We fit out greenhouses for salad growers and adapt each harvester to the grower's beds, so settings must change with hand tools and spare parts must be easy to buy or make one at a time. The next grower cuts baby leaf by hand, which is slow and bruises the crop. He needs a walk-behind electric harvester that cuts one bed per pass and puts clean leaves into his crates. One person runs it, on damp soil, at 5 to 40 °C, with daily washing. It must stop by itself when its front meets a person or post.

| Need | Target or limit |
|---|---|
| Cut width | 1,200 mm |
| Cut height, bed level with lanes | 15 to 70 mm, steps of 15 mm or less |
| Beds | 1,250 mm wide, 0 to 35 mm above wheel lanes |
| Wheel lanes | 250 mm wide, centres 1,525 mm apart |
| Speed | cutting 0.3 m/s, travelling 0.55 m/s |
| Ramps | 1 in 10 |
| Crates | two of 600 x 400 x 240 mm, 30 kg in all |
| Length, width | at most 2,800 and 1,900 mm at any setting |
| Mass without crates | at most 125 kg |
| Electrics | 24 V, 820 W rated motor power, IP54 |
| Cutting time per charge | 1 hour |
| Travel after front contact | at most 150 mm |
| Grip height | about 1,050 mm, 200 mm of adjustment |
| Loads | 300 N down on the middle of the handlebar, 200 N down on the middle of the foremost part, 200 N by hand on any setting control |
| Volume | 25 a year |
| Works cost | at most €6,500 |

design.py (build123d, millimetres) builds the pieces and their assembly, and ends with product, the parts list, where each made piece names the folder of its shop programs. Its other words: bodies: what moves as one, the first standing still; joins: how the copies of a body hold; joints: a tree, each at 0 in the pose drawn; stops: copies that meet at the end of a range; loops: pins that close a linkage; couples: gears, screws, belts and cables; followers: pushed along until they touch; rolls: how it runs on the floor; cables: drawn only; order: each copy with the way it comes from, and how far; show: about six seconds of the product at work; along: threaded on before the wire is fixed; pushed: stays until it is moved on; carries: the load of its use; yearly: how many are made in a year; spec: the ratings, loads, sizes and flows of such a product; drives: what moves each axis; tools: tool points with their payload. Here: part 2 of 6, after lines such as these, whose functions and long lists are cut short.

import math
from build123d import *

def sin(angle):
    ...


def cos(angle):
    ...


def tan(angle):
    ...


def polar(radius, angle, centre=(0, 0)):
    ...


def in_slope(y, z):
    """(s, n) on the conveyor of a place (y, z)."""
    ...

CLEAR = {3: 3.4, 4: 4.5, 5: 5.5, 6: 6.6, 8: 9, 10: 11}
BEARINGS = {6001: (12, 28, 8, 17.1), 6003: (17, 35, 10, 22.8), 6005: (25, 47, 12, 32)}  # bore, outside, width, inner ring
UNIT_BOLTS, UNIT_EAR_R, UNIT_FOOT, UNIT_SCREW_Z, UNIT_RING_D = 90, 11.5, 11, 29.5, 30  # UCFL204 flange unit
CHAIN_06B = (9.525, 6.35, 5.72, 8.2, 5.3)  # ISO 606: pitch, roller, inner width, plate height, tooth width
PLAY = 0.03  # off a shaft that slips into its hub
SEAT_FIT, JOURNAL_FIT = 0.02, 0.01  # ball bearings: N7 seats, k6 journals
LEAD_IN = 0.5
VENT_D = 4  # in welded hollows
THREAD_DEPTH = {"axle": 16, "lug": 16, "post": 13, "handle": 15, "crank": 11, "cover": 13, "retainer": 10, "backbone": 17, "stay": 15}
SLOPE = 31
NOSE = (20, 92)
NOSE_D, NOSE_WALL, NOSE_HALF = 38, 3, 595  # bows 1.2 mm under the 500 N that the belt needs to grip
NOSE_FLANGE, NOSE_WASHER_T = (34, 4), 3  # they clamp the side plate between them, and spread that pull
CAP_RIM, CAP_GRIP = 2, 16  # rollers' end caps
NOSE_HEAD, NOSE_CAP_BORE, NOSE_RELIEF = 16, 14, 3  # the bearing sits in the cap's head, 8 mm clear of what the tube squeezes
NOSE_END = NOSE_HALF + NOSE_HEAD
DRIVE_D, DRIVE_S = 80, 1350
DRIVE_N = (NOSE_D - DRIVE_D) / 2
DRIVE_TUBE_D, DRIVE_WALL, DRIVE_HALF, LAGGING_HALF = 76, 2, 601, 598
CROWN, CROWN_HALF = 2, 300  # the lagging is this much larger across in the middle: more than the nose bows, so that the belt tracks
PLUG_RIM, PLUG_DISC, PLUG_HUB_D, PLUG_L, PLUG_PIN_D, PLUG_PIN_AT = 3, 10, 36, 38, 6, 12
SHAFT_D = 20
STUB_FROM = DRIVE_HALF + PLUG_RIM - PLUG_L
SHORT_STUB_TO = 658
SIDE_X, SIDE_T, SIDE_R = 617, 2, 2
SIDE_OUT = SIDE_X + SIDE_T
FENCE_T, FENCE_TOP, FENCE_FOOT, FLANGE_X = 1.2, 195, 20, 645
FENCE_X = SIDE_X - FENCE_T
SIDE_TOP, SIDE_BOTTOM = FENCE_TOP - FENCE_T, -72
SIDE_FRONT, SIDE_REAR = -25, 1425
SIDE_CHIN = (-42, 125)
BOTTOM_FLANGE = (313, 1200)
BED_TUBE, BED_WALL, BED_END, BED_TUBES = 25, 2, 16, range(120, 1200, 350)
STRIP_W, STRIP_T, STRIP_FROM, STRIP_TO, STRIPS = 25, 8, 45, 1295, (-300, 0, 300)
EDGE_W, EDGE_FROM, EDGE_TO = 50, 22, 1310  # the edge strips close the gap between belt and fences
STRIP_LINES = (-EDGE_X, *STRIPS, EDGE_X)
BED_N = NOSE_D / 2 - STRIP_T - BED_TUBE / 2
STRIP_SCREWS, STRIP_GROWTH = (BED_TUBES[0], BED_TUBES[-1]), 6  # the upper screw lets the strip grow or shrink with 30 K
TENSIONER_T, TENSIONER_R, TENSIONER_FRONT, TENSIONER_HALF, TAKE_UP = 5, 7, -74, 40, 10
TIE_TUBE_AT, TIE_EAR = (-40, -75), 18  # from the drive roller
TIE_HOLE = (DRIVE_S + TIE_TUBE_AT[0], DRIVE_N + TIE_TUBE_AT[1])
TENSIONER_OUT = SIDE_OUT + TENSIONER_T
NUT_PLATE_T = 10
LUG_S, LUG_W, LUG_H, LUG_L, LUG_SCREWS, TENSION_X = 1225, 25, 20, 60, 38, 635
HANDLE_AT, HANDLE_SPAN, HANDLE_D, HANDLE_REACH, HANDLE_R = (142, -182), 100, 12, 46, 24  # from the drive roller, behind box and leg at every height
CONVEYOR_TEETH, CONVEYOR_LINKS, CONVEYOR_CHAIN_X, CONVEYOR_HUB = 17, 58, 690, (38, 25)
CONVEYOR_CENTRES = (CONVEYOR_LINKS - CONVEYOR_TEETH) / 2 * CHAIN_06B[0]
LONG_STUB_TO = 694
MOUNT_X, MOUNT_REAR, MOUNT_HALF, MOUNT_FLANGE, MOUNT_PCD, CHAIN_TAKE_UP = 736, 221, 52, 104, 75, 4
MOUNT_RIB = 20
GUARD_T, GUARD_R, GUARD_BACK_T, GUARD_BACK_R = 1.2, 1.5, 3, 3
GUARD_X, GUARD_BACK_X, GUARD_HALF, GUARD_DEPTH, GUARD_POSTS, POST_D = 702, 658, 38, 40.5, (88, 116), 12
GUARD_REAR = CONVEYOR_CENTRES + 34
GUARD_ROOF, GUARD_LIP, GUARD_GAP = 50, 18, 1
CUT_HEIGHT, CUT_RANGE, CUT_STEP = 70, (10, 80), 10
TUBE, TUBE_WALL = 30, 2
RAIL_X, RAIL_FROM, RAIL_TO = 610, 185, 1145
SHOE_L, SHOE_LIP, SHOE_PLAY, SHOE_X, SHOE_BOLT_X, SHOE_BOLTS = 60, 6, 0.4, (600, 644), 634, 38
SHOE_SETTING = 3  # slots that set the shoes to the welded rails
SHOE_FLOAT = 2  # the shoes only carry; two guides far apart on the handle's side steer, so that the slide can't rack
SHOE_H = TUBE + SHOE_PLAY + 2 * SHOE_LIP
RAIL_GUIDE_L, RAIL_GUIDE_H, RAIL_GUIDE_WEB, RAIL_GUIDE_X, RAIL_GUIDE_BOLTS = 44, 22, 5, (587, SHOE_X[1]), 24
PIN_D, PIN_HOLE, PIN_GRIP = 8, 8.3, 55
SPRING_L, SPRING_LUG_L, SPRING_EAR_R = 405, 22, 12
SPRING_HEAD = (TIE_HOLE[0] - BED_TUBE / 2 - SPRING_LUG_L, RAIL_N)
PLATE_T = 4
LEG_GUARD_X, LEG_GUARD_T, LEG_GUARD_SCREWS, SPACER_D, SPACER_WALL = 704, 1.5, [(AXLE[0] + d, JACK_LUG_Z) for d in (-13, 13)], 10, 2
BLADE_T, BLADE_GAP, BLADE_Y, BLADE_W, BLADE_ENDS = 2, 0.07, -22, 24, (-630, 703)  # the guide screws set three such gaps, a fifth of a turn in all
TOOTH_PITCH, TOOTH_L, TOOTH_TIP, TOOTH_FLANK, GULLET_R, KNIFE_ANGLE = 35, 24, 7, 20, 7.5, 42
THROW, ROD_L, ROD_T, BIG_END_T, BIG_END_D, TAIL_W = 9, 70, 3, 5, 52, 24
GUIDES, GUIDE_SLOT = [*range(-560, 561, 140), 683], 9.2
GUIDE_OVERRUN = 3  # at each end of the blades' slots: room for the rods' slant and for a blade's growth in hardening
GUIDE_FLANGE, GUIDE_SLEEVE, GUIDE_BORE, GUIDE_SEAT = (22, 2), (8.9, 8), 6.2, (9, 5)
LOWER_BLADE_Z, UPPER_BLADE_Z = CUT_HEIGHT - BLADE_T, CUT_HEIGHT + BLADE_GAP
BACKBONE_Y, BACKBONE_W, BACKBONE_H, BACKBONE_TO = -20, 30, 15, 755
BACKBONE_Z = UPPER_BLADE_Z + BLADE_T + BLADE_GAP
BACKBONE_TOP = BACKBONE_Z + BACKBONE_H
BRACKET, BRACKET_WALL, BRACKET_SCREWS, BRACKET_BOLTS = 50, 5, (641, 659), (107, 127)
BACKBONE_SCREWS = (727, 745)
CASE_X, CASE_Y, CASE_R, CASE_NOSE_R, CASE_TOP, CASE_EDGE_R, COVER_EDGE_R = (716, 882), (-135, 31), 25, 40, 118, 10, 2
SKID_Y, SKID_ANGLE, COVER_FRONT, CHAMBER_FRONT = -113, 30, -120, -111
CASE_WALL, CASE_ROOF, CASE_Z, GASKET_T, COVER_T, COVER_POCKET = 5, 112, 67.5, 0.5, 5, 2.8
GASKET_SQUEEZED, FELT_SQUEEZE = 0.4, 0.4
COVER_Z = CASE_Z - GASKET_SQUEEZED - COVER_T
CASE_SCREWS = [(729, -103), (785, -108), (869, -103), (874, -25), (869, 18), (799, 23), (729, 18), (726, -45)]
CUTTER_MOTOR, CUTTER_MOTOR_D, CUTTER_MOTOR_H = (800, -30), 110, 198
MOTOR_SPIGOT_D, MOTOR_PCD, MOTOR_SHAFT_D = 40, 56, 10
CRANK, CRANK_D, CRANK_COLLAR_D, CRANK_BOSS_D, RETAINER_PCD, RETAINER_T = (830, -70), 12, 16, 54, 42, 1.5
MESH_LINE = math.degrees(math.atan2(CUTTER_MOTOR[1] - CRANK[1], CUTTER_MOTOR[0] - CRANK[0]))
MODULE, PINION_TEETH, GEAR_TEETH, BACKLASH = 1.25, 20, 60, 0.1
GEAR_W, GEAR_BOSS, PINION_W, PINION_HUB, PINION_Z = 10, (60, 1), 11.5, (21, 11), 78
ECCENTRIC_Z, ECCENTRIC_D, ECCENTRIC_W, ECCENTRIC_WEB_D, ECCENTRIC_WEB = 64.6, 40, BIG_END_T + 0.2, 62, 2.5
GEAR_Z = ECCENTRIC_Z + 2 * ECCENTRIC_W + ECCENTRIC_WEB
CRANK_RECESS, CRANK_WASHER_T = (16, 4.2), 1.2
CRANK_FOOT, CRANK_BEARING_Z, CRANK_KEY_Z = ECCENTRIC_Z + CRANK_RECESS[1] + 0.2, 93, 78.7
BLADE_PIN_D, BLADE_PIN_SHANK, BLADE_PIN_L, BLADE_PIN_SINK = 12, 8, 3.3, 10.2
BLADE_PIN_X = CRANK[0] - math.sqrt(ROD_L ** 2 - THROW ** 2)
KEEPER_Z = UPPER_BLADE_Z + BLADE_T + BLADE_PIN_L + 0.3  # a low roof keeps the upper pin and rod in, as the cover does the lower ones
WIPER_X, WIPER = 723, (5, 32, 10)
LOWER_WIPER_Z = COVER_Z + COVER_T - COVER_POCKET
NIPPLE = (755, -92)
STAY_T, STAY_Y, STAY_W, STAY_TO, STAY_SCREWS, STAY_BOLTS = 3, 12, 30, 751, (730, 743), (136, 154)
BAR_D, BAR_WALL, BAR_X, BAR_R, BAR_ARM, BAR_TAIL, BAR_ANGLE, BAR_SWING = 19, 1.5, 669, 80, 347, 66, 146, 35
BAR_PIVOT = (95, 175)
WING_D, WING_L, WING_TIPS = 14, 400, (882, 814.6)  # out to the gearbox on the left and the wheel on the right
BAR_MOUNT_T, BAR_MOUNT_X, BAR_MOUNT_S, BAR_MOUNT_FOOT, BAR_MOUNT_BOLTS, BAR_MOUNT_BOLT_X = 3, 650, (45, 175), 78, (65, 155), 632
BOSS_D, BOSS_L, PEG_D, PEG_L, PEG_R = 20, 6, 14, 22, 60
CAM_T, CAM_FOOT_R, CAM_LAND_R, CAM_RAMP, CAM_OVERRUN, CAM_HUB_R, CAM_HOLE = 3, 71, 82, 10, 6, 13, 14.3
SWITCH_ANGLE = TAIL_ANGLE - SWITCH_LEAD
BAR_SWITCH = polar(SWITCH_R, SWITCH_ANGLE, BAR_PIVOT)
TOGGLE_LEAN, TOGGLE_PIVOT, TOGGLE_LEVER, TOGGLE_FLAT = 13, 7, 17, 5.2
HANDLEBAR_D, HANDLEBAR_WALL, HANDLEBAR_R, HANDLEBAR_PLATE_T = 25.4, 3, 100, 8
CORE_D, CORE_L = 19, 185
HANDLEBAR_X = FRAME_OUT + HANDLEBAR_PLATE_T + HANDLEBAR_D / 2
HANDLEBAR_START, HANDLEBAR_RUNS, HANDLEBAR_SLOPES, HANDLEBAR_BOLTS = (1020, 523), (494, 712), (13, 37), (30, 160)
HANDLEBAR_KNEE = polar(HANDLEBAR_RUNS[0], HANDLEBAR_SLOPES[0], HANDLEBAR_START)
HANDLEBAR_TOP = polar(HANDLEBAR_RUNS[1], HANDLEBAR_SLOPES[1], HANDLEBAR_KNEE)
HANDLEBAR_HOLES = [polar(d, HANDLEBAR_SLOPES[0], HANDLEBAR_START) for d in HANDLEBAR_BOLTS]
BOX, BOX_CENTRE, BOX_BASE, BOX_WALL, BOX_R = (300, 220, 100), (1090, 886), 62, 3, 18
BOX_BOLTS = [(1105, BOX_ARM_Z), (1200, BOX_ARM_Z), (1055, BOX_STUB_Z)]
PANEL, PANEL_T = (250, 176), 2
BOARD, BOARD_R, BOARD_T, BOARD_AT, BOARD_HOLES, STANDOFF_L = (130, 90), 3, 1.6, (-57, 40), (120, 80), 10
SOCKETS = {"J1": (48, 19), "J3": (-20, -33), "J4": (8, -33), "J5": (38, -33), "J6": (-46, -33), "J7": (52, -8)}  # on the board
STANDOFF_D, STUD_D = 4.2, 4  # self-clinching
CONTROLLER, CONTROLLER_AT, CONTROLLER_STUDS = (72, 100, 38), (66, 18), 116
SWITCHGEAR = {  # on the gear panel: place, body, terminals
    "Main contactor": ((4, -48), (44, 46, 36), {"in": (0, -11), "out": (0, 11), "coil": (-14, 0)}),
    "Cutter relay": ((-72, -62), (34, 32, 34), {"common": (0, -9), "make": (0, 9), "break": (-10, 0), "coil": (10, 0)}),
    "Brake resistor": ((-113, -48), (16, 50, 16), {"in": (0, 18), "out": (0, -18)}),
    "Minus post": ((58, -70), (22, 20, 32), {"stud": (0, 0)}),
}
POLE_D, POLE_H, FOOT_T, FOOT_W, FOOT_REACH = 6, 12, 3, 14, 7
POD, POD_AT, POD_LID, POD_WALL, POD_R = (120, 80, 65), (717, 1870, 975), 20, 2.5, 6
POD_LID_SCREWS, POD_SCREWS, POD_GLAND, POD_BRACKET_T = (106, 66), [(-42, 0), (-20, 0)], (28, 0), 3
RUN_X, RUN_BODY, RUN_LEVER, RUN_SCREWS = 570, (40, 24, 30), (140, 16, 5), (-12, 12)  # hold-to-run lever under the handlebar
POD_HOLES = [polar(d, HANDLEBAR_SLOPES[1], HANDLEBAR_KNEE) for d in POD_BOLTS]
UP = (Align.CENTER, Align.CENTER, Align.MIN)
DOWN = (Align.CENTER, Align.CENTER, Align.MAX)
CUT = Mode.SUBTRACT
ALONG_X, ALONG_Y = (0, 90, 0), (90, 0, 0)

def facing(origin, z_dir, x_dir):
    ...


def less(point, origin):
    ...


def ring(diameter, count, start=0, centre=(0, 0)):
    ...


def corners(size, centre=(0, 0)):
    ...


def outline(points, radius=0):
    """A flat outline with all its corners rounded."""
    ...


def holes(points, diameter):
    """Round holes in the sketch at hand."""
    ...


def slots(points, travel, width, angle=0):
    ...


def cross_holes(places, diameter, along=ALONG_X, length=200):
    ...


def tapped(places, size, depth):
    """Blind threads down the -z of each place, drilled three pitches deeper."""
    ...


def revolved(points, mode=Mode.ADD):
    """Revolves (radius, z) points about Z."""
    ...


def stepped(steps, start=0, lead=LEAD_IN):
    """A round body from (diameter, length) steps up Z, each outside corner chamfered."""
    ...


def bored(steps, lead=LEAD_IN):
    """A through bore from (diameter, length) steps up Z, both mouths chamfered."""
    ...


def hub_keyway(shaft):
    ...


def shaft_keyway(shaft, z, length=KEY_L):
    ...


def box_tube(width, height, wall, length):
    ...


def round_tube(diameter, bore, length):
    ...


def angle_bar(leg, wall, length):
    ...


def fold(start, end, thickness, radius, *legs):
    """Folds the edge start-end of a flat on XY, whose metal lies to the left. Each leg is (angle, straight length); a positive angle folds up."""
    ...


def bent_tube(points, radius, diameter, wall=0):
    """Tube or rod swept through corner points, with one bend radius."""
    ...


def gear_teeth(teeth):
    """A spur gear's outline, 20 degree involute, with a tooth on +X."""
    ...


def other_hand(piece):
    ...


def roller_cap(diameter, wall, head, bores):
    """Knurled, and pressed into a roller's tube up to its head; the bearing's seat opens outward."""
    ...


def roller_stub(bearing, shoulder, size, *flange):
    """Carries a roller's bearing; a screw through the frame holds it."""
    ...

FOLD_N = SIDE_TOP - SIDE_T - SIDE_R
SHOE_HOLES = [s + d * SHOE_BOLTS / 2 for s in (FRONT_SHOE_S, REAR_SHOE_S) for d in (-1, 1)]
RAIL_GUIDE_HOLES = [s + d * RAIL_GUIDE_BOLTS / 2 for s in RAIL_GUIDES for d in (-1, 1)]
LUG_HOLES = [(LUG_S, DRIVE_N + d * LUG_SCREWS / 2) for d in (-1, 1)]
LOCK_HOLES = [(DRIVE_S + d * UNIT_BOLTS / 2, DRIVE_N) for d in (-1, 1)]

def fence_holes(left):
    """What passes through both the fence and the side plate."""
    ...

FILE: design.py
def side_plate(left):
    """A channel, flanges outward, notched over the cutter's backbone."""
    low, notch = SIDE_BOTTOM + SIDE_T + SIDE_R, (BACKBONE_Y + BACKBONE_W / 2 + 2, BACKBONE_TOP + 0.5)
    heel = ((CUT_HEIGHT - NOSE[1] - low * cos(SLOPE)) / sin(SLOPE), low)
    with BuildPart() as part:
        with BuildSketch():
            add(outline([(SIDE_FRONT, FOLD_N), in_slope(*SIDE_CHIN), in_slope(SIDE_CHIN[0], notch[1]), in_slope(*notch), in_slope(notch[0], CUT_HEIGHT),
                         heel, (SIDE_REAR - 45, low), (SIDE_REAR, low + 32), (SIDE_REAR, FOLD_N)]))
            fence_holes(left)
            holes(LUG_HOLES, CLEAR[6])
            holes([(0, 0), *[(s, BED_N) for s in BED_TUBES]], CLEAR[8])
            slots(LOCK_HOLES, 2 * TAKE_UP, CLEAR[10])
            slots([(DRIVE_S, DRIVE_N)], 2 * TAKE_UP, SHAFT_D + 4)
        extrude(amount=SIDE_T)
        flange = (90, FLANGE_X - SIDE_OUT - SIDE_R)
        fold((SIDE_REAR, FOLD_N), (SIDE_FRONT, FOLD_N), SIDE_T, SIDE_R, flange)
        fold((BOTTOM_FLANGE[0], low), (BOTTOM_FLANGE[1], low), SIDE_T, SIDE_R, flange)
        cross_holes([(s, SIDE_TOP, BAR_MOUNT_BOLT_X - SIDE_X) for s in BAR_MOUNT_BOLTS], CLEAR[6], ALONG_Y, 10)
        with BuildSketch(Plane.XZ.offset(-SIDE_BOTTOM)):
            with Locations(*[(s, SHOE_BOLT_X - SIDE_X) for s in SHOE_HOLES + ([] if left else RAIL_GUIDE_HOLES)]):
                SlotCenterToCenter(SHOE_SETTING, CLEAR[6], rotation=90)
        extrude(amount=-SIDE_T, mode=CUT)
    return part.part


def make_left_side_plate():
    return side_plate(True)


def make_right_side_plate():
    return other_hand(side_plate(False))


def fence(left):
    """The smooth wall that the leaves touch; its flange laps over the side plate's."""
    with BuildPart() as part:
        with BuildSketch():
            add(outline([(SIDE_FRONT, FOLD_N), in_slope(*SIDE_CHIN), in_slope(SIDE_CHIN[0], BACKBONE_TOP + 8), (SIDE_FRONT - 10, FENCE_FOOT),
                         (SIDE_REAR, FENCE_FOOT), (SIDE_REAR, FOLD_N)]))
            fence_holes(left)
        extrude(amount=FENCE_T)
        fold((SIDE_REAR, FOLD_N), (SIDE_FRONT, FOLD_N), FENCE_T, SIDE_R + SIDE_T, (90, FLANGE_X - SIDE_OUT - SIDE_R))
        cross_holes([(s, FENCE_TOP, BAR_MOUNT_BOLT_X - FENCE_X) for s in BAR_MOUNT_BOLTS], CLEAR[6], ALONG_Y, 10)
    return part.part


def make_left_fence():
    return fence(True)


def make_right_fence():
    return other_hand(fence(False))


STRIP_PILOT, STRIP_SINK = 3.3, 8.6  # for ISO 7050 ST4.2
BED_HALF, TIE_HALF = SIDE_X - BED_END, SIDE_OUT - BED_END


def make_bed_tube():
    with BuildPart() as part:
        box_tube(BED_TUBE, BED_TUBE, BED_WALL, 2 * BED_HALF)
        cross_holes([(0, BED_TUBE / 2, BED_HALF + x) for x in STRIP_LINES], STRIP_PILOT, ALONG_Y, 10)
    return part.part


def make_tie_tube():  # joins the two tensioners, so that the gearmotor's weight can't twist the side plate
    with BuildPart() as part:
        box_tube(BED_TUBE, BED_TUBE, BED_WALL, 2 * TIE_HALF)
    return part.part


def make_tube_end():  # welded to each end of the bed tubes and the tie tube
    with BuildPart() as part:
        Box(BED_TUBE, BED_TUBE, BED_END, align=UP)
        cross_holes([(0, 0)], 8, (0, 0, 0))
    return part.part


def strip_slot(width, start):
    """On the face that the belt slides on."""
    return Plane.XZ.offset(STRIP_T / 2) * Pos(0, STRIP_SCREWS[1] - start) * SlotCenterToCenter(2 * STRIP_GROWTH, width, rotation=90, mode=Mode.PRIVATE)


def strip(width, start, end):
    slot, sink = strip_slot(CLEAR[4], start), strip_slot(STRIP_SINK, start)
    with BuildPart() as part:
        Box(width, STRIP_T, end - start, align=UP)
        with Locations(facing((0, -STRIP_T / 2, STRIP_SCREWS[0] - start), (0, -1, 0), (1, 0, 0))):
            CounterSinkHole(CLEAR[4] / 2, STRIP_SINK / 2, counter_sink_angle=90)
        extrude(slot, amount=-STRIP_T, mode=CUT)
        extrude(sink, amount=-STRIP_SINK / 3, taper=45, mode=CUT)
    return part.part


def make_bed_strip():
    return strip(STRIP_W, STRIP_FROM, STRIP_TO)


def make_edge_strip():
    """The belt's edge slides on it; the rest is the dark ledge at the fence's foot."""
    return strip(EDGE_W, EDGE_FROM, EDGE_TO)


def make_nose_tube():
    with BuildPart() as part:
        round_tube(NOSE_D, NOSE_D - 2 * NOSE_WALL, 2 * NOSE_HALF)
    return part.part


def make_nose_cap():
    _, outside, width, _ = BEARINGS[6001]
    return roller_cap(NOSE_D, NOSE_WALL, NOSE_HEAD, [(NOSE_CAP_BORE, CAP_GRIP + NOSE_HEAD - NOSE_RELIEF - width), (outside - 4, NOSE_RELIEF), (outside - SEAT_FIT, width)])


def make_nose_stub():
    return roller_stub(6001, SIDE_X - NOSE_END - NOSE_FLANGE[1], 8, NOSE_FLANGE)


def make_drive_roller_tube():
    with BuildPart() as part:
        round_tube(DRIVE_TUBE_D, DRIVE_TUBE_D - 2 * DRIVE_WALL, 2 * DRIVE_HALF)
        cross_holes([(DRIVE_TUBE_D / 2, 0, DRIVE_HALF)], VENT_D, length=10)
    return part.part


def make_lagging():
    with BuildPart() as part:
        round_tube(DRIVE_D, DRIVE_TUBE_D, 2 * CROWN_HALF)
    return part.part


def make_end_lagging():
    with BuildPart() as part:
        round_tube(DRIVE_D - CROWN, DRIVE_TUBE_D, LAGGING_HALF - CROWN_HALF)
    return part.part


def make_drive_roller_plug():
    with BuildPart() as part:
        stepped([(PLUG_HUB_D, PLUG_L - PLUG_DISC), (DRIVE_TUBE_D - 2 * DRIVE_WALL - 0.3, PLUG_DISC - PLUG_RIM), (DRIVE_TUBE_D, PLUG_RIM)])
        bored([(SHAFT_D, PLUG_L)])
        cross_holes([(0, 0, PLUG_PIN_AT)], PLUG_PIN_D)
    return part.part


CONVEYOR_SPROCKET_X = CONVEYOR_CHAIN_X + CHAIN_06B[4] / 2
CONVEYOR_KEY_X = CONVEYOR_SPROCKET_X - CONVEYOR_HUB[1] / 2


def drive_stub(end):
    seat, journal, length = SHAFT_D / 2 + 0.02, (SHAFT_D - PLAY) / 2, end - STUB_FROM
    revolved([(0, 0), (seat - LEAD_IN, 0), (seat, LEAD_IN), (seat, PLUG_L), (journal, PLUG_L + 2), (journal, length - LEAD_IN), (journal - LEAD_IN, length), (0, length)])
    cross_holes([(0, 0, PLUG_PIN_AT)], PLUG_PIN_D)


def make_long_stub():
    with BuildPart() as part:
        drive_stub(LONG_STUB_TO)
        shaft_keyway(SHAFT_D, CONVEYOR_KEY_X - STUB_FROM)
    return part.part


def make_short_stub():
    with BuildPart() as part:
        drive_stub(SHORT_STUB_TO)
    return part.part


TIE_FOOT = [(TENSIONER_FRONT, -TENSIONER_HALF), *[(TIE_TUBE_AT[0] + way * TIE_EAR, TIE_TUBE_AT[1] - TIE_EAR) for way in (-1, 1)]]


def bearing_holes(bolt):
    holes([(0, 0)], SHAFT_D + 6)
    holes(ring(UNIT_BOLTS, 2), bolt)


def tension_ear():
    """What the tension bolt pushes on."""
    fold((TENSIONER_FRONT, TENSIONER_HALF), (TENSIONER_FRONT, -TENSIONER_HALF), TENSIONER_T, TENSIONER_R, (90, FLANGE_X - TENSIONER_OUT - TENSIONER_R))


HANDLE_HOLES = [(HANDLE_AT[0], HANDLE_AT[1] + n) for n in (0, HANDLE_SPAN)]


def make_tensioner():  # its tail carries the slide's handle
    front, rear, low, high = HANDLE_AT[0] - 18, HANDLE_AT[0] + 18, HANDLE_HOLES[0][1] - 16, HANDLE_HOLES[1][1] + 16
    with BuildPart() as part:
        with BuildSketch() as flat:
            add(outline([*TIE_FOOT, (front, low), (rear, low), (rear, high), (50, TENSIONER_HALF), (TENSIONER_FRONT, TENSIONER_HALF)]))
            fillet(flat.vertices().filter_by(lambda v: v.X > TENSIONER_FRONT + 1), 12)
            add(outline([(12, -50), (12, -84), (front - 4, low + 30), (front - 4, high - 2)], 12), mode=CUT)
            bearing_holes(CLEAR[10])
            holes([TIE_TUBE_AT], CLEAR[8])
            holes(HANDLE_HOLES, CLEAR[6])
        extrude(amount=TENSIONER_T)
        tension_ear()
    return other_hand(part.part)


def make_motor_mount():
    """The left tensioner: it reaches back, folds round the chain and carries the gearmotor in slots. Two ribs take the chain's pull."""
    shaft = polar(CONVEYOR_CENTRES, -SLOPE)
    low, high = shaft[1] - MOUNT_HALF, shaft[1] + MOUNT_HALF
    lower, upper = (TIE_FOOT[-1], (MOUNT_REAR - 36, low)), ((MOUNT_REAR - 36, high), (50, TENSIONER_HALF))
    with BuildPart() as part:
        with BuildSketch():
            add(outline([*TIE_FOOT, lower[1], (MOUNT_REAR, low), (MOUNT_REAR, high), *upper, (TENSIONER_FRONT, TENSIONER_HALF)]))
            bearing_holes(CLEAR[10])
            holes([TIE_TUBE_AT], CLEAR[8])
            holes([polar(d, -SLOPE) for d in GUARD_POSTS], CLEAR[5])
        extrude(amount=TENSIONER_T)
        tension_ear()
        for a, b in (lower, upper):
            gap = (Vector(b) - Vector(a)).normalized() * 2 * TENSIONER_T
            fold(Vector(a) + gap, Vector(b) - gap, TENSIONER_T, TENSIONER_R, (90, MOUNT_RIB))
        web = MOUNT_X - SIDE_OUT - 2 * (TENSIONER_T + TENSIONER_R)
        fold((MOUNT_REAR, low), (MOUNT_REAR, high), TENSIONER_T, TENSIONER_R, (90, web), (90, MOUNT_FLANGE))
        with BuildSketch(Plane.XY.offset(MOUNT_X - SIDE_OUT)):
            with Locations(shaft):
                SlotCenterToCenter(2 * CHAIN_TAKE_UP, SHAFT_D + 8, rotation=-SLOPE)
            with Locations(*ring(MOUNT_PCD, 4, 45 - SLOPE, shaft)):
                SlotCenterToCenter(2 * CHAIN_TAKE_UP, CLEAR[6], rotation=-SLOPE)
        extrude(amount=-TENSIONER_T, mode=CUT)
    return part.part


def make_nut_plate():  # takes a flange unit's two bolts, behind a side plate or inside a leg
    with BuildPart() as part:
        with BuildSketch():
            SlotCenterToCenter(UNIT_BOLTS, 26)
            Circle(20)
            bearing_holes(10)
        extrude(amount=NUT_PLATE_T)
    return part.part


def make_tension_lug():
    with BuildPart() as part:
        Box(LUG_W, LUG_H, LUG_L)
        cross_holes([(TENSION_X - SIDE_OUT - LUG_W / 2, 0, 0)], 8, ALONG_Y)
        tapped([facing((-LUG_W / 2, 0, d * LUG_SCREWS / 2), (-1, 0, 0), (0, 1, 0)) for d in (-1, 1)], 6, THREAD_DEPTH["lug"])
    return part.part


def make_chain_guard():  # its roof reaches over the slot in the guard's back
    front, rear, half = -GUARD_HALF, GUARD_REAR, GUARD_HALF - GUARD_R
    with BuildPart() as part:
        with BuildSketch():
            add(outline([(front, -half), (rear, -half), (rear, half), (front, half)]))
            slots([(rear, 0)], 2 * (rear - CONVEYOR_CENTRES + CHAIN_TAKE_UP), SHAFT_D + 6)
            holes([(d, 0) for d in GUARD_POSTS], CLEAR[5])
        extrude(amount=GUARD_T)
        for start, end, depth in (((front + 2, -half), (rear, -half), GUARD_DEPTH), ((rear, half), (front + 2, half), GUARD_ROOF), ((front, half - 2), (front, 2 - half), GUARD_DEPTH)):
            fold(start, end, GUARD_T, GUARD_R, (-90, depth - GUARD_R))
    return part.part


POST_L = GUARD_X - GUARD_BACK_X - GUARD_BACK_T


def make_guard_back():  # closes the chain guard's inner side, its rear end and its slot behind the gearmotor's shaft; it slides up round the roller's stub
    front, low, high = -GUARD_HALF - GUARD_R - GUARD_T, -GUARD_HALF - GUARD_T, GUARD_HALF - GUARD_GAP
    web = POST_L + GUARD_T + GUARD_GAP - 2 * GUARD_BACK_R
    with BuildPart() as part:
        with BuildSketch():
            add(outline([(front, low), (GUARD_REAR, low), (GUARD_REAR, high), (front, high)]))
            slots([(0, high)], 2 * high, SHAFT_D + 3, 90)
            holes([(d, 0) for d in GUARD_POSTS], CLEAR[5])
        extrude(amount=GUARD_BACK_T)
        fold((GUARD_REAR, low), (GUARD_REAR, high), GUARD_BACK_T, GUARD_BACK_R, (90, web), (90, GUARD_LIP))
    return part.part


def make_guard_spacer():
    with BuildPart() as part:
        round_tube(SPACER_D, SPACER_D - 2 * SPACER_WALL, GUARD_BACK_X - TENSIONER_OUT)
    return part.part


def make_guard_post():
    with BuildPart() as part:
        stepped([(POST_D, POST_L)])
        tapped([Rot(180, 0, 0), Pos(0, 0, POST_L)], 5, THREAD_DEPTH["post"])
    return part.part


def make_slide_shoe():
    """Wraps the rail from outside. Z points outward from the rail's middle, X along it."""
    with BuildPart() as part:
        with Locations((0, 0, SHOE_X[0] - RAIL_X)):
            Box(SHOE_L, SHOE_H, SHOE_X[1] - SHOE_X[0], align=UP)
        Box(SHOE_L, TUBE + SHOE_PLAY, TUBE + 2 * SHOE_FLOAT, mode=CUT)
        cross_holes([(d * SHOE_BOLTS / 2, 0, SHOE_BOLT_X - RAIL_X) for d in (-1, 1)], CLEAR[6], ALONG_Y)
        cross_holes([(0, 0)], PIN_HOLE, (0, 0, 0))
    return part.part


def make_rail_guide():  # straddles the right rail; Z points down from the side plate's flange, Y outward from the rail's middle
    with BuildPart() as part:
        with Locations((0, sum(RAIL_GUIDE_X) / 2 - RAIL_X)):
            Box(RAIL_GUIDE_L, RAIL_GUIDE_X[1] - RAIL_GUIDE_X[0], RAIL_GUIDE_H, align=UP)
        with Locations((0, 0, RAIL_GUIDE_WEB)):
            Box(RAIL_GUIDE_L, TUBE + SHOE_PLAY, RAIL_GUIDE_H, align=UP, mode=CUT)
        cross_holes([(d * RAIL_GUIDE_BOLTS / 2, SHOE_BOLT_X - RAIL_X) for d in (-1, 1)], CLEAR[6], (0, 0, 0))
    return part.part


def make_spring_lug():  # welded to the tie tube's front
    root = TIE_HOLE[1] - SPRING_HEAD[1]
    with BuildPart() as part:
        with BuildSketch() as flat:
            add(outline([(-SPRING_EAR_R, -SPRING_EAR_R), (SPRING_LUG_L, root - BED_TUBE / 2), (SPRING_LUG_L, root + BED_TUBE / 2), (-SPRING_EAR_R, SPRING_EAR_R)]))
            fillet(flat.vertices().group_by(Axis.X)[0], 8)
            holes([(0, 0)], CLEAR[8])
        extrude(amount=PLATE_T)
    return part.part


HANDLE_PATH = [(0, 0, 0), (0, 0, HANDLE_REACH), (HANDLE_SPAN, 0, HANDLE_REACH), (HANDLE_SPAN, 0, 0)]


def make_slide_handle():
    with BuildPart() as part:
        bent_tube(HANDLE_PATH, HANDLE_R, HANDLE_D)
        tapped([Pos(x, 0, 0) * Rot(180, 0, 0) for x in (0, HANDLE_SPAN)], 6, THREAD_DEPTH["handle"])
    return part.part


# ================================================================ cutter
BACKBONE_FROM = -SIDE_OUT - BRACKET
BACKBONE_SECTION = [(-BACKBONE_W / 2, 0), (BACKBONE_W / 2, 0), (BACKBONE_W / 2, BACKBONE_H), (6 - BACKBONE_W / 2, BACKBONE_H), (-BACKBONE_W / 2, BACKBONE_H - 10)]
BACKBONE_TAPS = [(BLADE_Y - BACKBONE_Y, x) for x in GUIDES] + [(0, side * x) for side in (1, -1) for x in BRACKET_SCREWS]
GUIDE_SEATS = [(BLADE_Y - BACKBONE_Y, 0, x - BACKBONE_FROM) for x in GUIDES]


def make_backbone():
    """Bevelled in front, so that the leaves ride over it."""
    with BuildPart() as part:
        extrude(outline(BACKBONE_SECTION), amount=BACKBONE_TO - BACKBONE_FROM, dir=(0, 0, 1))
        cross_holes([(y, 0, x - BACKBONE_FROM) for y, x in BACKBONE_TAPS], 6, ALONG_Y)
        cross_holes([(0, 0, x - BACKBONE_FROM) for x in BACKBONE_SCREWS], CLEAR[6], ALONG_Y)
        with Locations(*[facing(seat, (0, 1, 0), (1, 0, 0)) for seat in GUIDE_SEATS]):
            Cylinder(GUIDE_SEAT[0] / 2, GUIDE_SEAT[1], align=UP, mode=CUT)
            with Locations((0, 0, GUIDE_SEAT[1])):
                Cone(GUIDE_SEAT[0] / 2, 0, 0.3 * GUIDE_SEAT[0], align=UP, mode=CUT)
    return part.part


def make_cutter_bracket():
    with BuildPart() as part:
        angle_bar(BRACKET, BRACKET_WALL, BACKBONE_W)
        cross_holes([(x - SIDE_OUT, 0, BACKBONE_W / 2) for x in BRACKET_SCREWS], CLEAR[6], ALONG_Y)
        cross_holes([(0, z - BACKBONE_TOP, BACKBONE_W / 2) for z in BRACKET_BOLTS], CLEAR[6])
    return part.part


def make_gearbox_stay():
    root, half = 2 * STAY_T, STAY_W / 2
    with BuildPart() as part:
        with BuildSketch():
            add(outline([(root, -half), (STAY_TO - SIDE_OUT, -half), (STAY_TO - SIDE_OUT, half), (root, half)]))
            holes([(x - SIDE_OUT, 0) for x in STAY_SCREWS], CLEAR[5])
        extrude(amount=STAY_T)
        fold((root + 5, -half), (STAY_TO - SIDE_OUT - 6, -half), STAY_T, STAY_T, (90, 17))
        fold((root, half), (root, 4 - half), STAY_T, STAY_T, (90, STAY_BOLTS[1] - CASE_TOP + 4))
        cross_holes([(0, 0, z - CASE_TOP) for z in STAY_BOLTS], CLEAR[6], length=10)
    return part.part


TOOTH_ROOT_Y = BLADE_Y - BLADE_W / 2
TOOTH_TIP_Y = TOOTH_ROOT_Y - TOOTH_L
LOWER_TEETH = [TOOTH_PITCH * k for k in range(-17, 18)]
UPPER_TEETH = [TOOTH_PITCH * (k + 0.5) for k in range(-18, 18)]


def gullet(back=0):
    """The gap between two teeth, open to the front; back moves its edge into the metal."""
    apex, mouth = TOOTH_TIP_Y + (TOOTH_PITCH - TOOTH_TIP) / 2 / tan(TOOTH_FLANK) + back / sin(TOOTH_FLANK), TOOTH_TIP_Y - 1 - back
    with BuildSketch() as sketch:
        add(outline([(0, apex), *[(way * (apex - mouth) * tan(TOOTH_FLANK), mouth) for way in (-1, 1)]]))
        fillet(sketch.vertices().sort_by(Axis.Y)[-1], GULLET_R + back)
    return sketch.sketch


def blade(teeth):
    """Spine, teeth, and the tail that steps forward to the crank's line. The shear face is z = 0; each gullet is bevelled away from it."""
    back, near, far, foot = BLADE_Y + BLADE_W / 2, CRANK[1] + TAIL_W / 2, CRANK[1] - TAIL_W / 2, TOOTH_L * tan(TOOTH_FLANK)
    first, last, over = teeth[0] - TOOTH_TIP / 2, teeth[-1] + TOOTH_TIP / 2, BLADE_T + 0.3
    with BuildPart() as bevel:
        extrude(Pos(0, 0, over) * gullet(over / tan(KNIFE_ANGLE)), amount=over + 0.3, dir=(0, 0, -1), taper=90 - KNIFE_ANGLE)
    with BuildPart() as part:
        with BuildSketch() as flat:
            add(outline([(BLADE_ENDS[0], back), (BLADE_ENDS[0], TOOTH_ROOT_Y), (first - foot, TOOTH_ROOT_Y), (first, TOOTH_TIP_Y), (last, TOOTH_TIP_Y),
                         (last + foot, TOOTH_ROOT_Y), (645, TOOTH_ROOT_Y), (685, far), (BLADE_PIN_X, far), (BLADE_PIN_X, near), (BLADE_ENDS[1], near), (BLADE_ENDS[1], back)]))
            fillet(flat.vertices().filter_by_position(Axis.X, 640, BLADE_ENDS[1]), 2.5)
            with Locations((BLADE_PIN_X, CRANK[1])):
                Circle(TAIL_W / 2)
            holes([(BLADE_PIN_X, CRANK[1])], BLADE_PIN_SHANK)
            slots([(x, BLADE_Y) for x in GUIDES], 2 * (THROW + GUIDE_OVERRUN), GUIDE_SLOT)
        extrude(amount=BLADE_T)
        with Locations((BLADE_PIN_X, CRANK[1])):
            Cone(BLADE_PIN_SINK / 2, BLADE_PIN_SHANK / 2, (BLADE_PIN_SINK - BLADE_PIN_SHANK) / 2, align=UP, mode=CUT)
        for start in (0, 1):
            with Locations(*[(x + TOOTH_PITCH / 2, 0) for x in teeth[start:-1:2]]):
                add(bevel.part, mode=CUT)
    return part.part


def make_upper_blade():
    return blade(UPPER_TEETH)


def make_lower_blade():  # its teeth stand half a pitch from the upper blade's at mid stroke
    return other_hand(blade(LOWER_TEETH))


def make_guide_bush():  # both blades slide on its sleeve and lie on its flange; the backbone holds the sleeve, and the screw only sets the gap
    with BuildPart() as part:
        stepped([GUIDE_FLANGE, GUIDE_SLEEVE], lead=0.3)
        cross_holes([(0, 0)], GUIDE_BORE, (0, 0, 0))
    return part.part


BLADE_PIN_JOURNAL = (BLADE_PIN_D - 0.05, BLADE_PIN_L)


def make_blade_pin():  # its soft end is riveted into the blade's countersink, just under the shear face
    shank, head, end = BLADE_PIN_SHANK / 2, BLADE_PIN_SINK / 2 - 0.1, 0.1 - BLADE_T
    with BuildPart() as part:
        stepped([BLADE_PIN_JOURNAL], lead=0.3)
        revolved([(0, 0), (shank, 0), (shank, end + head - shank), (head, end), (0, end)])
    return part.part


def make_connecting_rod():
    with BuildPart() as part:
        with BuildSketch() as flat:
            Circle(BIG_END_D / 2)
            with Locations((ROD_L / 2, 0)):
                SlotCenterToCenter(ROD_L, BLADE_PIN_D + 10)
            fillet(flat.vertices().filter_by_position(Axis.X, 1, ROD_L / 2).filter_by(lambda v: abs(v.Y) > 1), 20)
            holes([(ROD_L, 0)], BLADE_PIN_D)
        extrude(amount=ROD_T)
        Cylinder(BIG_END_D / 2, BIG_END_T, align=UP)
        cross_holes([(0, 0)], ECCENTRIC_D, (0, 0, 0))
    return part.part


ECCENTRIC_H, THROW_D = 2 * ECCENTRIC_W + ECCENTRIC_WEB, ECCENTRIC_D - 0.06


def make_eccentric():  # two throws, half a turn apart; it and the gear slip on the key, and a screw from below clamps both
    with BuildPart() as part:
        with Locations((0, -THROW, 0), (0, THROW, ECCENTRIC_H - ECCENTRIC_W)):
            Cylinder(THROW_D / 2, ECCENTRIC_W, align=UP)
        with Locations((0, 0, ECCENTRIC_W)):
            Cylinder(ECCENTRIC_WEB_D / 2, ECCENTRIC_WEB, align=UP)
        bored([CRANK_RECESS, (CRANK_D, ECCENTRIC_H - CRANK_RECESS[1])], 0.3)
        hub_keyway(CRANK_D)
    return part.part


GEAR_TOP = GEAR_Z + GEAR_BOSS[1] + GEAR_W
CRANK_TOP = CRANK_BEARING_Z + 2 * BEARINGS[6001][2]
CRANK_STEPS = [(CRANK_D - 0.02, GEAR_TOP - CRANK_FOOT), (CRANK_COLLAR_D, CRANK_BEARING_Z - GEAR_TOP), (CRANK_D + JOURNAL_FIT, CRANK_TOP - CRANK_BEARING_Z - 0.2)]


def make_crankshaft():
    with BuildPart() as part:
        stepped(CRANK_STEPS)
        tapped([Rot(180, 0, 0), Pos(0, 0, CRANK_TOP - 0.2 - CRANK_FOOT)], 5, THREAD_DEPTH["crank"])
        shaft_keyway(CRANK_D, CRANK_KEY_Z - CRANK_FOOT)
    return part.part

def make_crank_gear():  # its boss keeps the upper rod on the eccentric
    with BuildPart() as part:
        Cylinder(GEAR_BOSS[0] / 2, GEAR_BOSS[1], align=UP)
        extrude(Pos(0, 0, GEAR_BOSS[1]) * gear_teeth(GEAR_TEETH), amount=GEAR_W, dir=(0, 0, 1))
        bored([(CRANK_D, GEAR_BOSS[1] + GEAR_W)], 0.3)
        hub_keyway(CRANK_D)
    return part.part


PINION_SCREW_Z = PINION_W + PINION_HUB[1] / 2


def make_pinion():
    with BuildPart() as part:
        extrude(gear_teeth(PINION_TEETH), amount=PINION_W, dir=(0, 0, 1))
        Cylinder(PINION_HUB[0] / 2, PINION_W + PINION_HUB[1], align=UP)
        bored([(MOTOR_SHAFT_D, PINION_W + PINION_HUB[1])], 0.3)
        hub_keyway(MOTOR_SHAFT_D)
        cross_holes([(0, PINION_HUB[0] / 2, PINION_SCREW_Z)], 4, ALONG_Y, PINION_HUB[0])
    return part.part


RETAINER_SCREWS = ring(RETAINER_PCD, 3, MESH_LINE + 60)
MOTOR_SCREWS = ring(MOTOR_PCD, 3, MESH_LINE, CUTTER_MOTOR)  # a key reaches all three past the gear


def make_bearing_retainer():
    with BuildPart() as part:
        with BuildSketch():
            Circle(CRANK_BOSS_D / 2)
            holes([(0, 0)], BEARINGS[6001][1] - 4)
            holes(RETAINER_SCREWS, CLEAR[4])
        extrude(amount=RETAINER_T)
    return part.part


def case_plan():
    with BuildSketch() as sketch:
        add(outline([(CASE_X[0], CASE_Y[0]), (CASE_X[1], CASE_Y[0]), (CASE_X[1], CASE_Y[1]), (CASE_X[0], CASE_Y[1])]))
        fillet(sketch.vertices().group_by(Axis.Y)[0], CASE_NOSE_R)
        fillet(sketch.vertices().group_by(Axis.Y)[-1], CASE_R)
    return sketch.sketch


def cover_plan():
    """It ends where the ramp runs into the joint."""
    with BuildSketch() as sketch:
        add(case_plan())
        with Locations((sum(CASE_X) / 2, COVER_FRONT)):
            Rectangle(200, 40, align=(Align.CENTER, Align.MAX), mode=CUT)
    return sketch.sketch


def skid_ramp(sole):
    """One plane through cover and housing; its normal points into the soil."""
    return Plane(origin=(sum(CASE_X) / 2, SKID_Y, sole), x_dir=(1, 0, 0), z_dir=(0, -sin(SKID_ANGLE), -cos(SKID_ANGLE)))


def rod_room():
    """What the lower rod and its eccentric sweep; the rest of the sole keeps its thickness."""
    with BuildSketch() as sketch:
        with Locations(CRANK):
            Circle(BIG_END_D / 2 + THROW + 2)
            with Locations((-(ROD_L + THROW) / 2, 0)):
                SlotCenterToCenter(ROD_L + THROW, BLADE_PIN_D + 20)
        fillet(sketch.vertices().filter_by_position(Axis.X, BLADE_PIN_X, CRANK[0]).filter_by(lambda v: abs(v.Y - CRANK[1]) > 1), 40)
    return sketch.sketch


def case_chamber(above_keeper=False):
    """The grease chamber: inside the wall, less the block for the backbone, the wiper's wall and the screws' lugs."""
    left, right, front, rear = CASE_X[0] + CASE_WALL, CASE_X[1] - CASE_WALL, CHAMBER_FRONT, CASE_Y[1] - CASE_WALL
    lug, block = 8, CRANK[1] - 10 if above_keeper else -42
    return outline([(left + 11, front + 2 * lug), (left + 24, front), (766, front), (778, front + lug + 1), (792, front + lug + 1), (804, front), (right - 24, front),
                    (right, front + 24), (right, -44), (right - lug - 1, -32), (right - lug - 1, -18), (right, -6), (right, rear - 24), (right - 24, rear), (818, rear),
                    (806, rear - lug - 1), (766, rear - lug - 1), (766, block), (left + 11, block)], 6.5)


def backbone_recess():
    half = BACKBONE_W / 2 + 0.2
    return outline([(CASE_X[0] - 20, BACKBONE_Y - half), (BACKBONE_TO + 6, BACKBONE_Y - half), (BACKBONE_TO + 6, BACKBONE_Y + half), (CASE_X[0] - 20, BACKBONE_Y + half)], 6.5)


def wiper_groove():
    with BuildSketch() as sketch:
        with Locations((WIPER_X, CRANK[1])):
            SlotCenterToCenter(WIPER[1], WIPER[0], rotation=90)
    return sketch.sketch


TAIL_SLOT = (TAIL_W + 1, BACKBONE_Z + 0.3 - CASE_Z)
CRANK_SEAT = BEARINGS[6001][1] - SEAT_FIT
CRANK_ROOM = (22, 114.5)  # over the crankshaft's screw


def make_gearbox_housing():
    under = lambda point, z: Pos(*point, z) * Rot(180, 0, 0)
    with BuildPart() as part:
        extrude(Pos(0, 0, CASE_Z) * case_plan(), amount=CASE_TOP - CASE_Z, dir=(0, 0, 1))
        fillet(part.edges().group_by(Axis.Z)[-1], CASE_EDGE_R)
        split(bisect_by=skid_ramp(COVER_Z), keep=Keep.BOTTOM)
        for top, above_keeper in ((KEEPER_Z, False), (CASE_ROOF, True)):
            extrude(Pos(0, 0, CASE_Z) * case_chamber(above_keeper), amount=top - CASE_Z, dir=(0, 0, 1), mode=CUT)
        extrude(Pos(0, 0, CASE_Z) * backbone_recess(), amount=BACKBONE_TOP - CASE_Z, dir=(0, 0, 1), mode=CUT)
        with Locations((*CRANK, CRANK_BEARING_Z)):
            Cylinder(CRANK_BOSS_D / 2, CASE_ROOF - CRANK_BEARING_Z, align=UP)
            Cylinder(CRANK_SEAT / 2, CRANK_TOP - CRANK_BEARING_Z, align=UP, mode=CUT)
            Cylinder(CRANK_ROOM[0] / 2, CRANK_ROOM[1] - CRANK_BEARING_Z, align=UP, mode=CUT)
            Cone(CRANK_SEAT / 2 + LEAD_IN, CRANK_SEAT / 2, LEAD_IN, align=UP, mode=CUT)
        extrude(Pos(0, 0, CASE_Z) * wiper_groove(), amount=WIPER[2], dir=(0, 0, 1), mode=CUT)
        with Locations((WIPER_X, CRANK[1], CASE_Z)):
            Box(30, *TAIL_SLOT, align=UP, mode=CUT)
        upright = (0, 0, 0)
        cross_holes([(*CUTTER_MOTOR, CASE_TOP)], MOTOR_SPIGOT_D, upright, 20)
        cross_holes([(*p, CASE_TOP) for p in MOTOR_SCREWS], CLEAR[5], upright, 20)
        cross_holes([(*NIPPLE, CASE_TOP)], 6, upright, 20)
        tapped([under(p, CASE_Z) for p in CASE_SCREWS], 4, THREAD_DEPTH["cover"])
        tapped([under((CRANK[0] + x, CRANK[1] + y), CRANK_BEARING_Z) for x, y in RETAINER_SCREWS], 4, THREAD_DEPTH["retainer"])
        tapped([under((x, BACKBONE_Y), BACKBONE_TOP) for x in BACKBONE_SCREWS], 6, THREAD_DEPTH["backbone"])
        tapped([Pos(x, STAY_Y, CASE_TOP) for x in STAY_SCREWS], 5, THREAD_DEPTH["stay"])
    return part.part


COVER_SINK = 9.2  # for ISO 10642 M4


def make_gearbox_cover():
    with BuildPart() as part:
        extrude(case_plan(), amount=COVER_T, dir=(0, 0, 1))
        fillet(part.edges().group_by(Axis.Z)[0], COVER_EDGE_R)
        extrude(cover_plan(), amount=COVER_T, dir=(0, 0, 1), mode=Mode.INTERSECT)
        split(bisect_by=skid_ramp(0), keep=Keep.BOTTOM)
        for recess in (rod_room(), wiper_groove()):
            extrude(Pos(0, 0, COVER_T) * recess, amount=COVER_POCKET, dir=(0, 0, -1), mode=CUT)
        with Locations(*[Pos(*p, 0) * Rot(180, 0, 0) for p in CASE_SCREWS]):
            CounterSinkHole(CLEAR[4] / 2, COVER_SINK / 2, counter_sink_angle=90)
    return part.part


def make_gasket():
    with BuildPart() as part:
        with BuildSketch():
            add(cover_plan())
            add(case_chamber(), mode=CUT)
            add(wiper_groove(), mode=CUT)
            holes(CASE_SCREWS, CLEAR[4])
        extrude(amount=GASKET_T)
    return part.part


def make_wiper():  # felt over and beside the blades' tails; its legs press on the lower wiper
    with BuildPart() as part:
        with BuildSketch():
            Rectangle(WIPER[1], CASE_Z + WIPER[2] - LOWER_BLADE_Z, align=(Align.CENTER, Align.MIN))
            Rectangle(TAIL_W - 2 * FELT_SQUEEZE, UPPER_BLADE_Z + BLADE_T - FELT_SQUEEZE - LOWER_BLADE_Z, align=(Align.CENTER, Align.MIN), mode=CUT)
        extrude(amount=WIPER[0])
    return part.part


def make_lower_wiper():  # felt in the cover's groove; it passes the gasket and presses on the lower blade's underside
    with BuildPart() as part:
        with BuildSketch():
            Rectangle(WIPER[1], LOWER_BLADE_Z + FELT_SQUEEZE - LOWER_WIPER_Z, align=(Align.CENTER, Align.MIN))
        extrude(amount=WIPER[0])
    return part.part


# ================================================================ safety bar and handlebar
BAR_PATH = [(side * BAR_X, *polar(reach, BAR_ANGLE)) for side, reach in ((1, -BAR_TAIL), (1, BAR_ARM), (-1, BAR_ARM), (-1, -BAR_TAIL))]


def make_safety_bar():
    with BuildPart() as part:
        bent_tube(BAR_PATH, BAR_R, BAR_D, BAR_WALL)
        cross_holes([(side * BAR_X, 0, 0) for side in (1, -1)], PIN_HOLE, length=2 * BAR_D)
    return part.part


def make_bar_wing():  # welded under the bar's front, so that it senses the machine's full width
    with BuildPart() as part:
        stepped([(WING_D, WING_L)], lead=2)
    return part.part


def make_bar_cam():  # welded to the left tail, centred on the pin's head; at rest the toggle stands on +X, just off the ramp
    end = BAR_SWING + CAM_OVERRUN
    with BuildPart() as part:
        with BuildSketch() as flat:
            with BuildLine():
                RadiusArc(polar(CAM_LAND_R, CAM_RAMP), polar(CAM_LAND_R, end), -CAM_LAND_R)
                Line(polar(CAM_LAND_R, end), polar(CAM_HUB_R, end + 90))
                ThreePointArc(*[polar(CAM_HUB_R, a) for a in (end + 90, 200, 270)])
                Polyline((0, -CAM_HUB_R), polar(CAM_FOOT_R - 6, -5), (CAM_FOOT_R, 0), polar(CAM_LAND_R, CAM_RAMP))
            make_face()
            fillet(flat.vertices().filter_by(lambda v: v.X > 2 * CAM_HUB_R and abs(v.Y) > 1), 4)
            holes([(0, 0)], CAM_HOLE)
        extrude(amount=CAM_T)
    return part.part


def toggle_bush(play=0):
    """The toggle switch's 12 mm bush, with its flat on +X."""
    with BuildSketch() as sketch:
        Circle(6 + play)
        with Locations((TOGGLE_FLAT + play, 0)):
            Rectangle(2, 12, align=(Align.MIN, Align.CENTER), mode=CUT)
    return sketch.sketch


def bar_mount(left):
    top, switch_hole = FENCE_TOP - BAR_MOUNT_T, Pos(*BAR_SWITCH) * Rot(0, 0, SWITCH_ANGLE + 180) * toggle_bush(0.1)
    with BuildPart() as part:
        with BuildSketch() as flat:
            add(outline([(BAR_MOUNT_S[0], BAR_MOUNT_FOOT + 55), (BAR_MOUNT_S[0] + 35, BAR_MOUNT_FOOT), (BAR_MOUNT_S[1] - 35, BAR_MOUNT_FOOT),
                         (BAR_MOUNT_S[1], BAR_MOUNT_FOOT + 65), (BAR_MOUNT_S[1], top), (BAR_MOUNT_S[0], top)]))
            fillet(flat.vertices().filter_by(lambda v: v.Y < top - 1), 12)
            holes([BAR_PIVOT], PIN_HOLE)
            if left:
                add(switch_hole, mode=CUT)  # its flat keeps the toggle's throw square to the cam
        extrude(amount=BAR_MOUNT_T)
        fold((BAR_MOUNT_S[1], top), (BAR_MOUNT_S[0], top), BAR_MOUNT_T, BAR_MOUNT_T, (-90, BAR_MOUNT_X - BAR_MOUNT_T - SIDE_OUT - 2))
        cross_holes([(s, FENCE_TOP, BAR_MOUNT_BOLT_X - BAR_MOUNT_X) for s in BAR_MOUNT_BOLTS], CLEAR[6], ALONG_Y, 10)
    return part.part


def make_left_bar_mount():
    return bar_mount(True)


def make_right_bar_mount():
    return other_hand(bar_mount(False))


def make_bar_boss():
    with BuildPart() as part:
        stepped([(BOSS_D, BOSS_L)])
        bored([(PIN_HOLE, BOSS_L)])
    return part.part


def make_bar_peg():  # the bar rests on one, and its overtravel ends on the other
    with BuildPart() as part:
        Cylinder(PEG_D / 2, PEG_L, align=UP)
    return part.part


HANDLEBAR_PATH = [(HANDLEBAR_X, *p) for p in (HANDLEBAR_START, HANDLEBAR_KNEE, HANDLEBAR_TOP)]
HANDLEBAR_PATH += [(-x, y, z) for x, y, z in reversed(HANDLEBAR_PATH)]


def make_handlebar():
    with BuildPart() as part:
        bent_tube(HANDLEBAR_PATH, HANDLEBAR_R, HANDLEBAR_D, HANDLEBAR_WALL)
        cross_holes([(side * HANDLEBAR_X, *p) for side in (1, -1) for p in HANDLEBAR_HOLES], CLEAR[8], length=2 * HANDLEBAR_D)
        cross_holes([(HANDLEBAR_X, *p) for p in POD_HOLES], CLEAR[5], length=2 * HANDLEBAR_D)
        cross_holes([(RUN_X + x, *HANDLEBAR_TOP) for x in RUN_SCREWS], CLEAR[5], (0, 0, 0), 2 * HANDLEBAR_D)
    return part.part


def make_handlebar_core():  # closes the tube's end, and gives both bolts solid metal to clamp
    with BuildPart() as part:
        Cylinder(CORE_D / 2, CORE_L, align=DOWN)
        cross_holes([(0, 0, -d) for d in HANDLEBAR_BOLTS], CLEAR[8])
    return part.part


# ================================================================ electrics
POD_BRACKET_X = HANDLEBAR_X + HANDLEBAR_D / 2


def make_pod_bracket():
    """Bolted outside the handlebar's leg; its shelf folds inward under the switch box."""
    top, front, rear = POD_AT[2] - 2 * POD_BRACKET_T, POD_AT[1] - 28, POD_AT[1] + 36
    with BuildPart() as part:
        with BuildSketch() as flat:
            add(outline([(front, POD_HOLES[0][1] - 14), (POD_HOLES[0][0] + 8, POD_HOLES[0][1] - 14), (rear, POD_HOLES[1][1] - 8), (rear, top), (front, top)]))
            fillet(flat.vertices().filter_by(lambda v: v.Y < top - 1), 6)
            holes(POD_HOLES, CLEAR[5])
        extrude(amount=POD_BRACKET_T)
        fold((rear, top), (front, top), POD_BRACKET_T, POD_BRACKET_T, (-90, 44))
        cross_holes([(POD_AT[1] + y, POD_AT[2], POD_AT[0] + x - POD_BRACKET_X) for x, y in POD_SCREWS], CLEAR[4], ALONG_Y, 10)
    return part.part


BOARD_POSTS = corners(BOARD_HOLES, BOARD_AT)
CONTROLLER_POSTS = [(CONTROLLER_AT[0], CONTROLLER_AT[1] + d * CONTROLLER_STUDS / 2) for d in (-1, 1)]


def foot_holes(body):
    """A unit of switchgear has a foot at each end of its longer side."""
    return ring(max(body[:2]) + 2 * FOOT_REACH, 2, 0 if body[0] > body[1] else 90)


GEAR_POSTS = [(place[0] + x, place[1] + y) for place, body, _ in SWITCHGEAR.values() for x, y in foot_holes(body)]


def make_gear_panel():  # carries the controller, the switchgear and the relay board
    with BuildPart() as part:
        with BuildSketch():
            RectangleRounded(*PANEL, 10)
            holes([less(p, BOX_CENTRE) for p in BOX_BOLTS], CLEAR[5])
            holes(BOARD_POSTS, STANDOFF_D)
            holes(CONTROLLER_POSTS + GEAR_POSTS, STUD_D)
        extrude(amount=PANEL_T)
    return part.part


def make_relay_board():
    with BuildPart() as part:
        with BuildSketch():
            RectangleRounded(*BOARD, BOARD_R)
            holes(corners(BOARD_HOLES), 3.2)
            holes([(SOCKETS[name][0] + way * x, SOCKETS[name][1] - 3.2) for name, x in (("J1", 8), ("J4", 6.2)) for way in (1, -1)], 3)  # the power sockets' pegs
        extrude(amount=BOARD_T)
    return part.part


# ================================================================ bought: fasteners
ACROSS_FLATS = {4: 7, 5: 8, 6: 10, 8: 13, 10: 16}


def hexagon(across, height, z=0, mode=Mode.ADD):
    with BuildSketch(Plane.XY.offset(z)) as sketch:
        RegularPolygon(across / 2, 6, major_radius=False)
    extrude(sketch.sketch, amount=height, mode=mode)


def shank(size, length):
    return [(size / 2, 0.6 - length), (size / 2 - 0.6, -length), (0, -length)]


def make_cap_screw(size, length):
    head, socket = {5: (8.5, 4), 6: (10, 5), 8: (13, 6)}[size]
    with BuildPart() as part:
        revolved([(0, size), (head / 2 - 0.4, size), (head / 2, size - 0.5), (head / 2, 0), (size / 2, 0), *shank(size, length)])
        hexagon(socket, size, 0.45 * size, CUT)
    return part.part


def make_button_screw(size, length):
    head, high = {3: 5.7, 4: 7.6, 5: 9.5, 6: 10.5, 8: 14, 10: 17.5}[size], 0.55 * size
    with BuildPart() as part:
        with BuildSketch(Plane.XZ):
            with BuildLine():
                Polyline((head / 2, 0.15 * high), (head / 2, 0), (size / 2, 0), *shank(size, length), (0, high), (0.4 * size, high))
                RadiusArc((0.4 * size, high), (head / 2, 0.15 * high), head / 2)
            make_face()
        revolve(axis=Axis.Z)
        hexagon(0.62 * size, size, 0.4 * high, CUT)
    return part.part


def make_hex_bolt(size, length):
    with BuildPart() as part:
        revolved([(0, 0), (size / 2, 0), *shank(size, length)])
        hexagon(ACROSS_FLATS[size], {5: 3.5, 6: 4, 8: 5.3, 10: 6.4}[size])
    return part.part


def make_countersunk_screw(size, length, head=8.96):
    with BuildPart() as part:
        revolved([(0, 0), (head / 2, 0), (size / 2, (size - head) / 2), *shank(size, length)])
        hexagon(2.5, 3, -1.8, CUT)
    return part.part
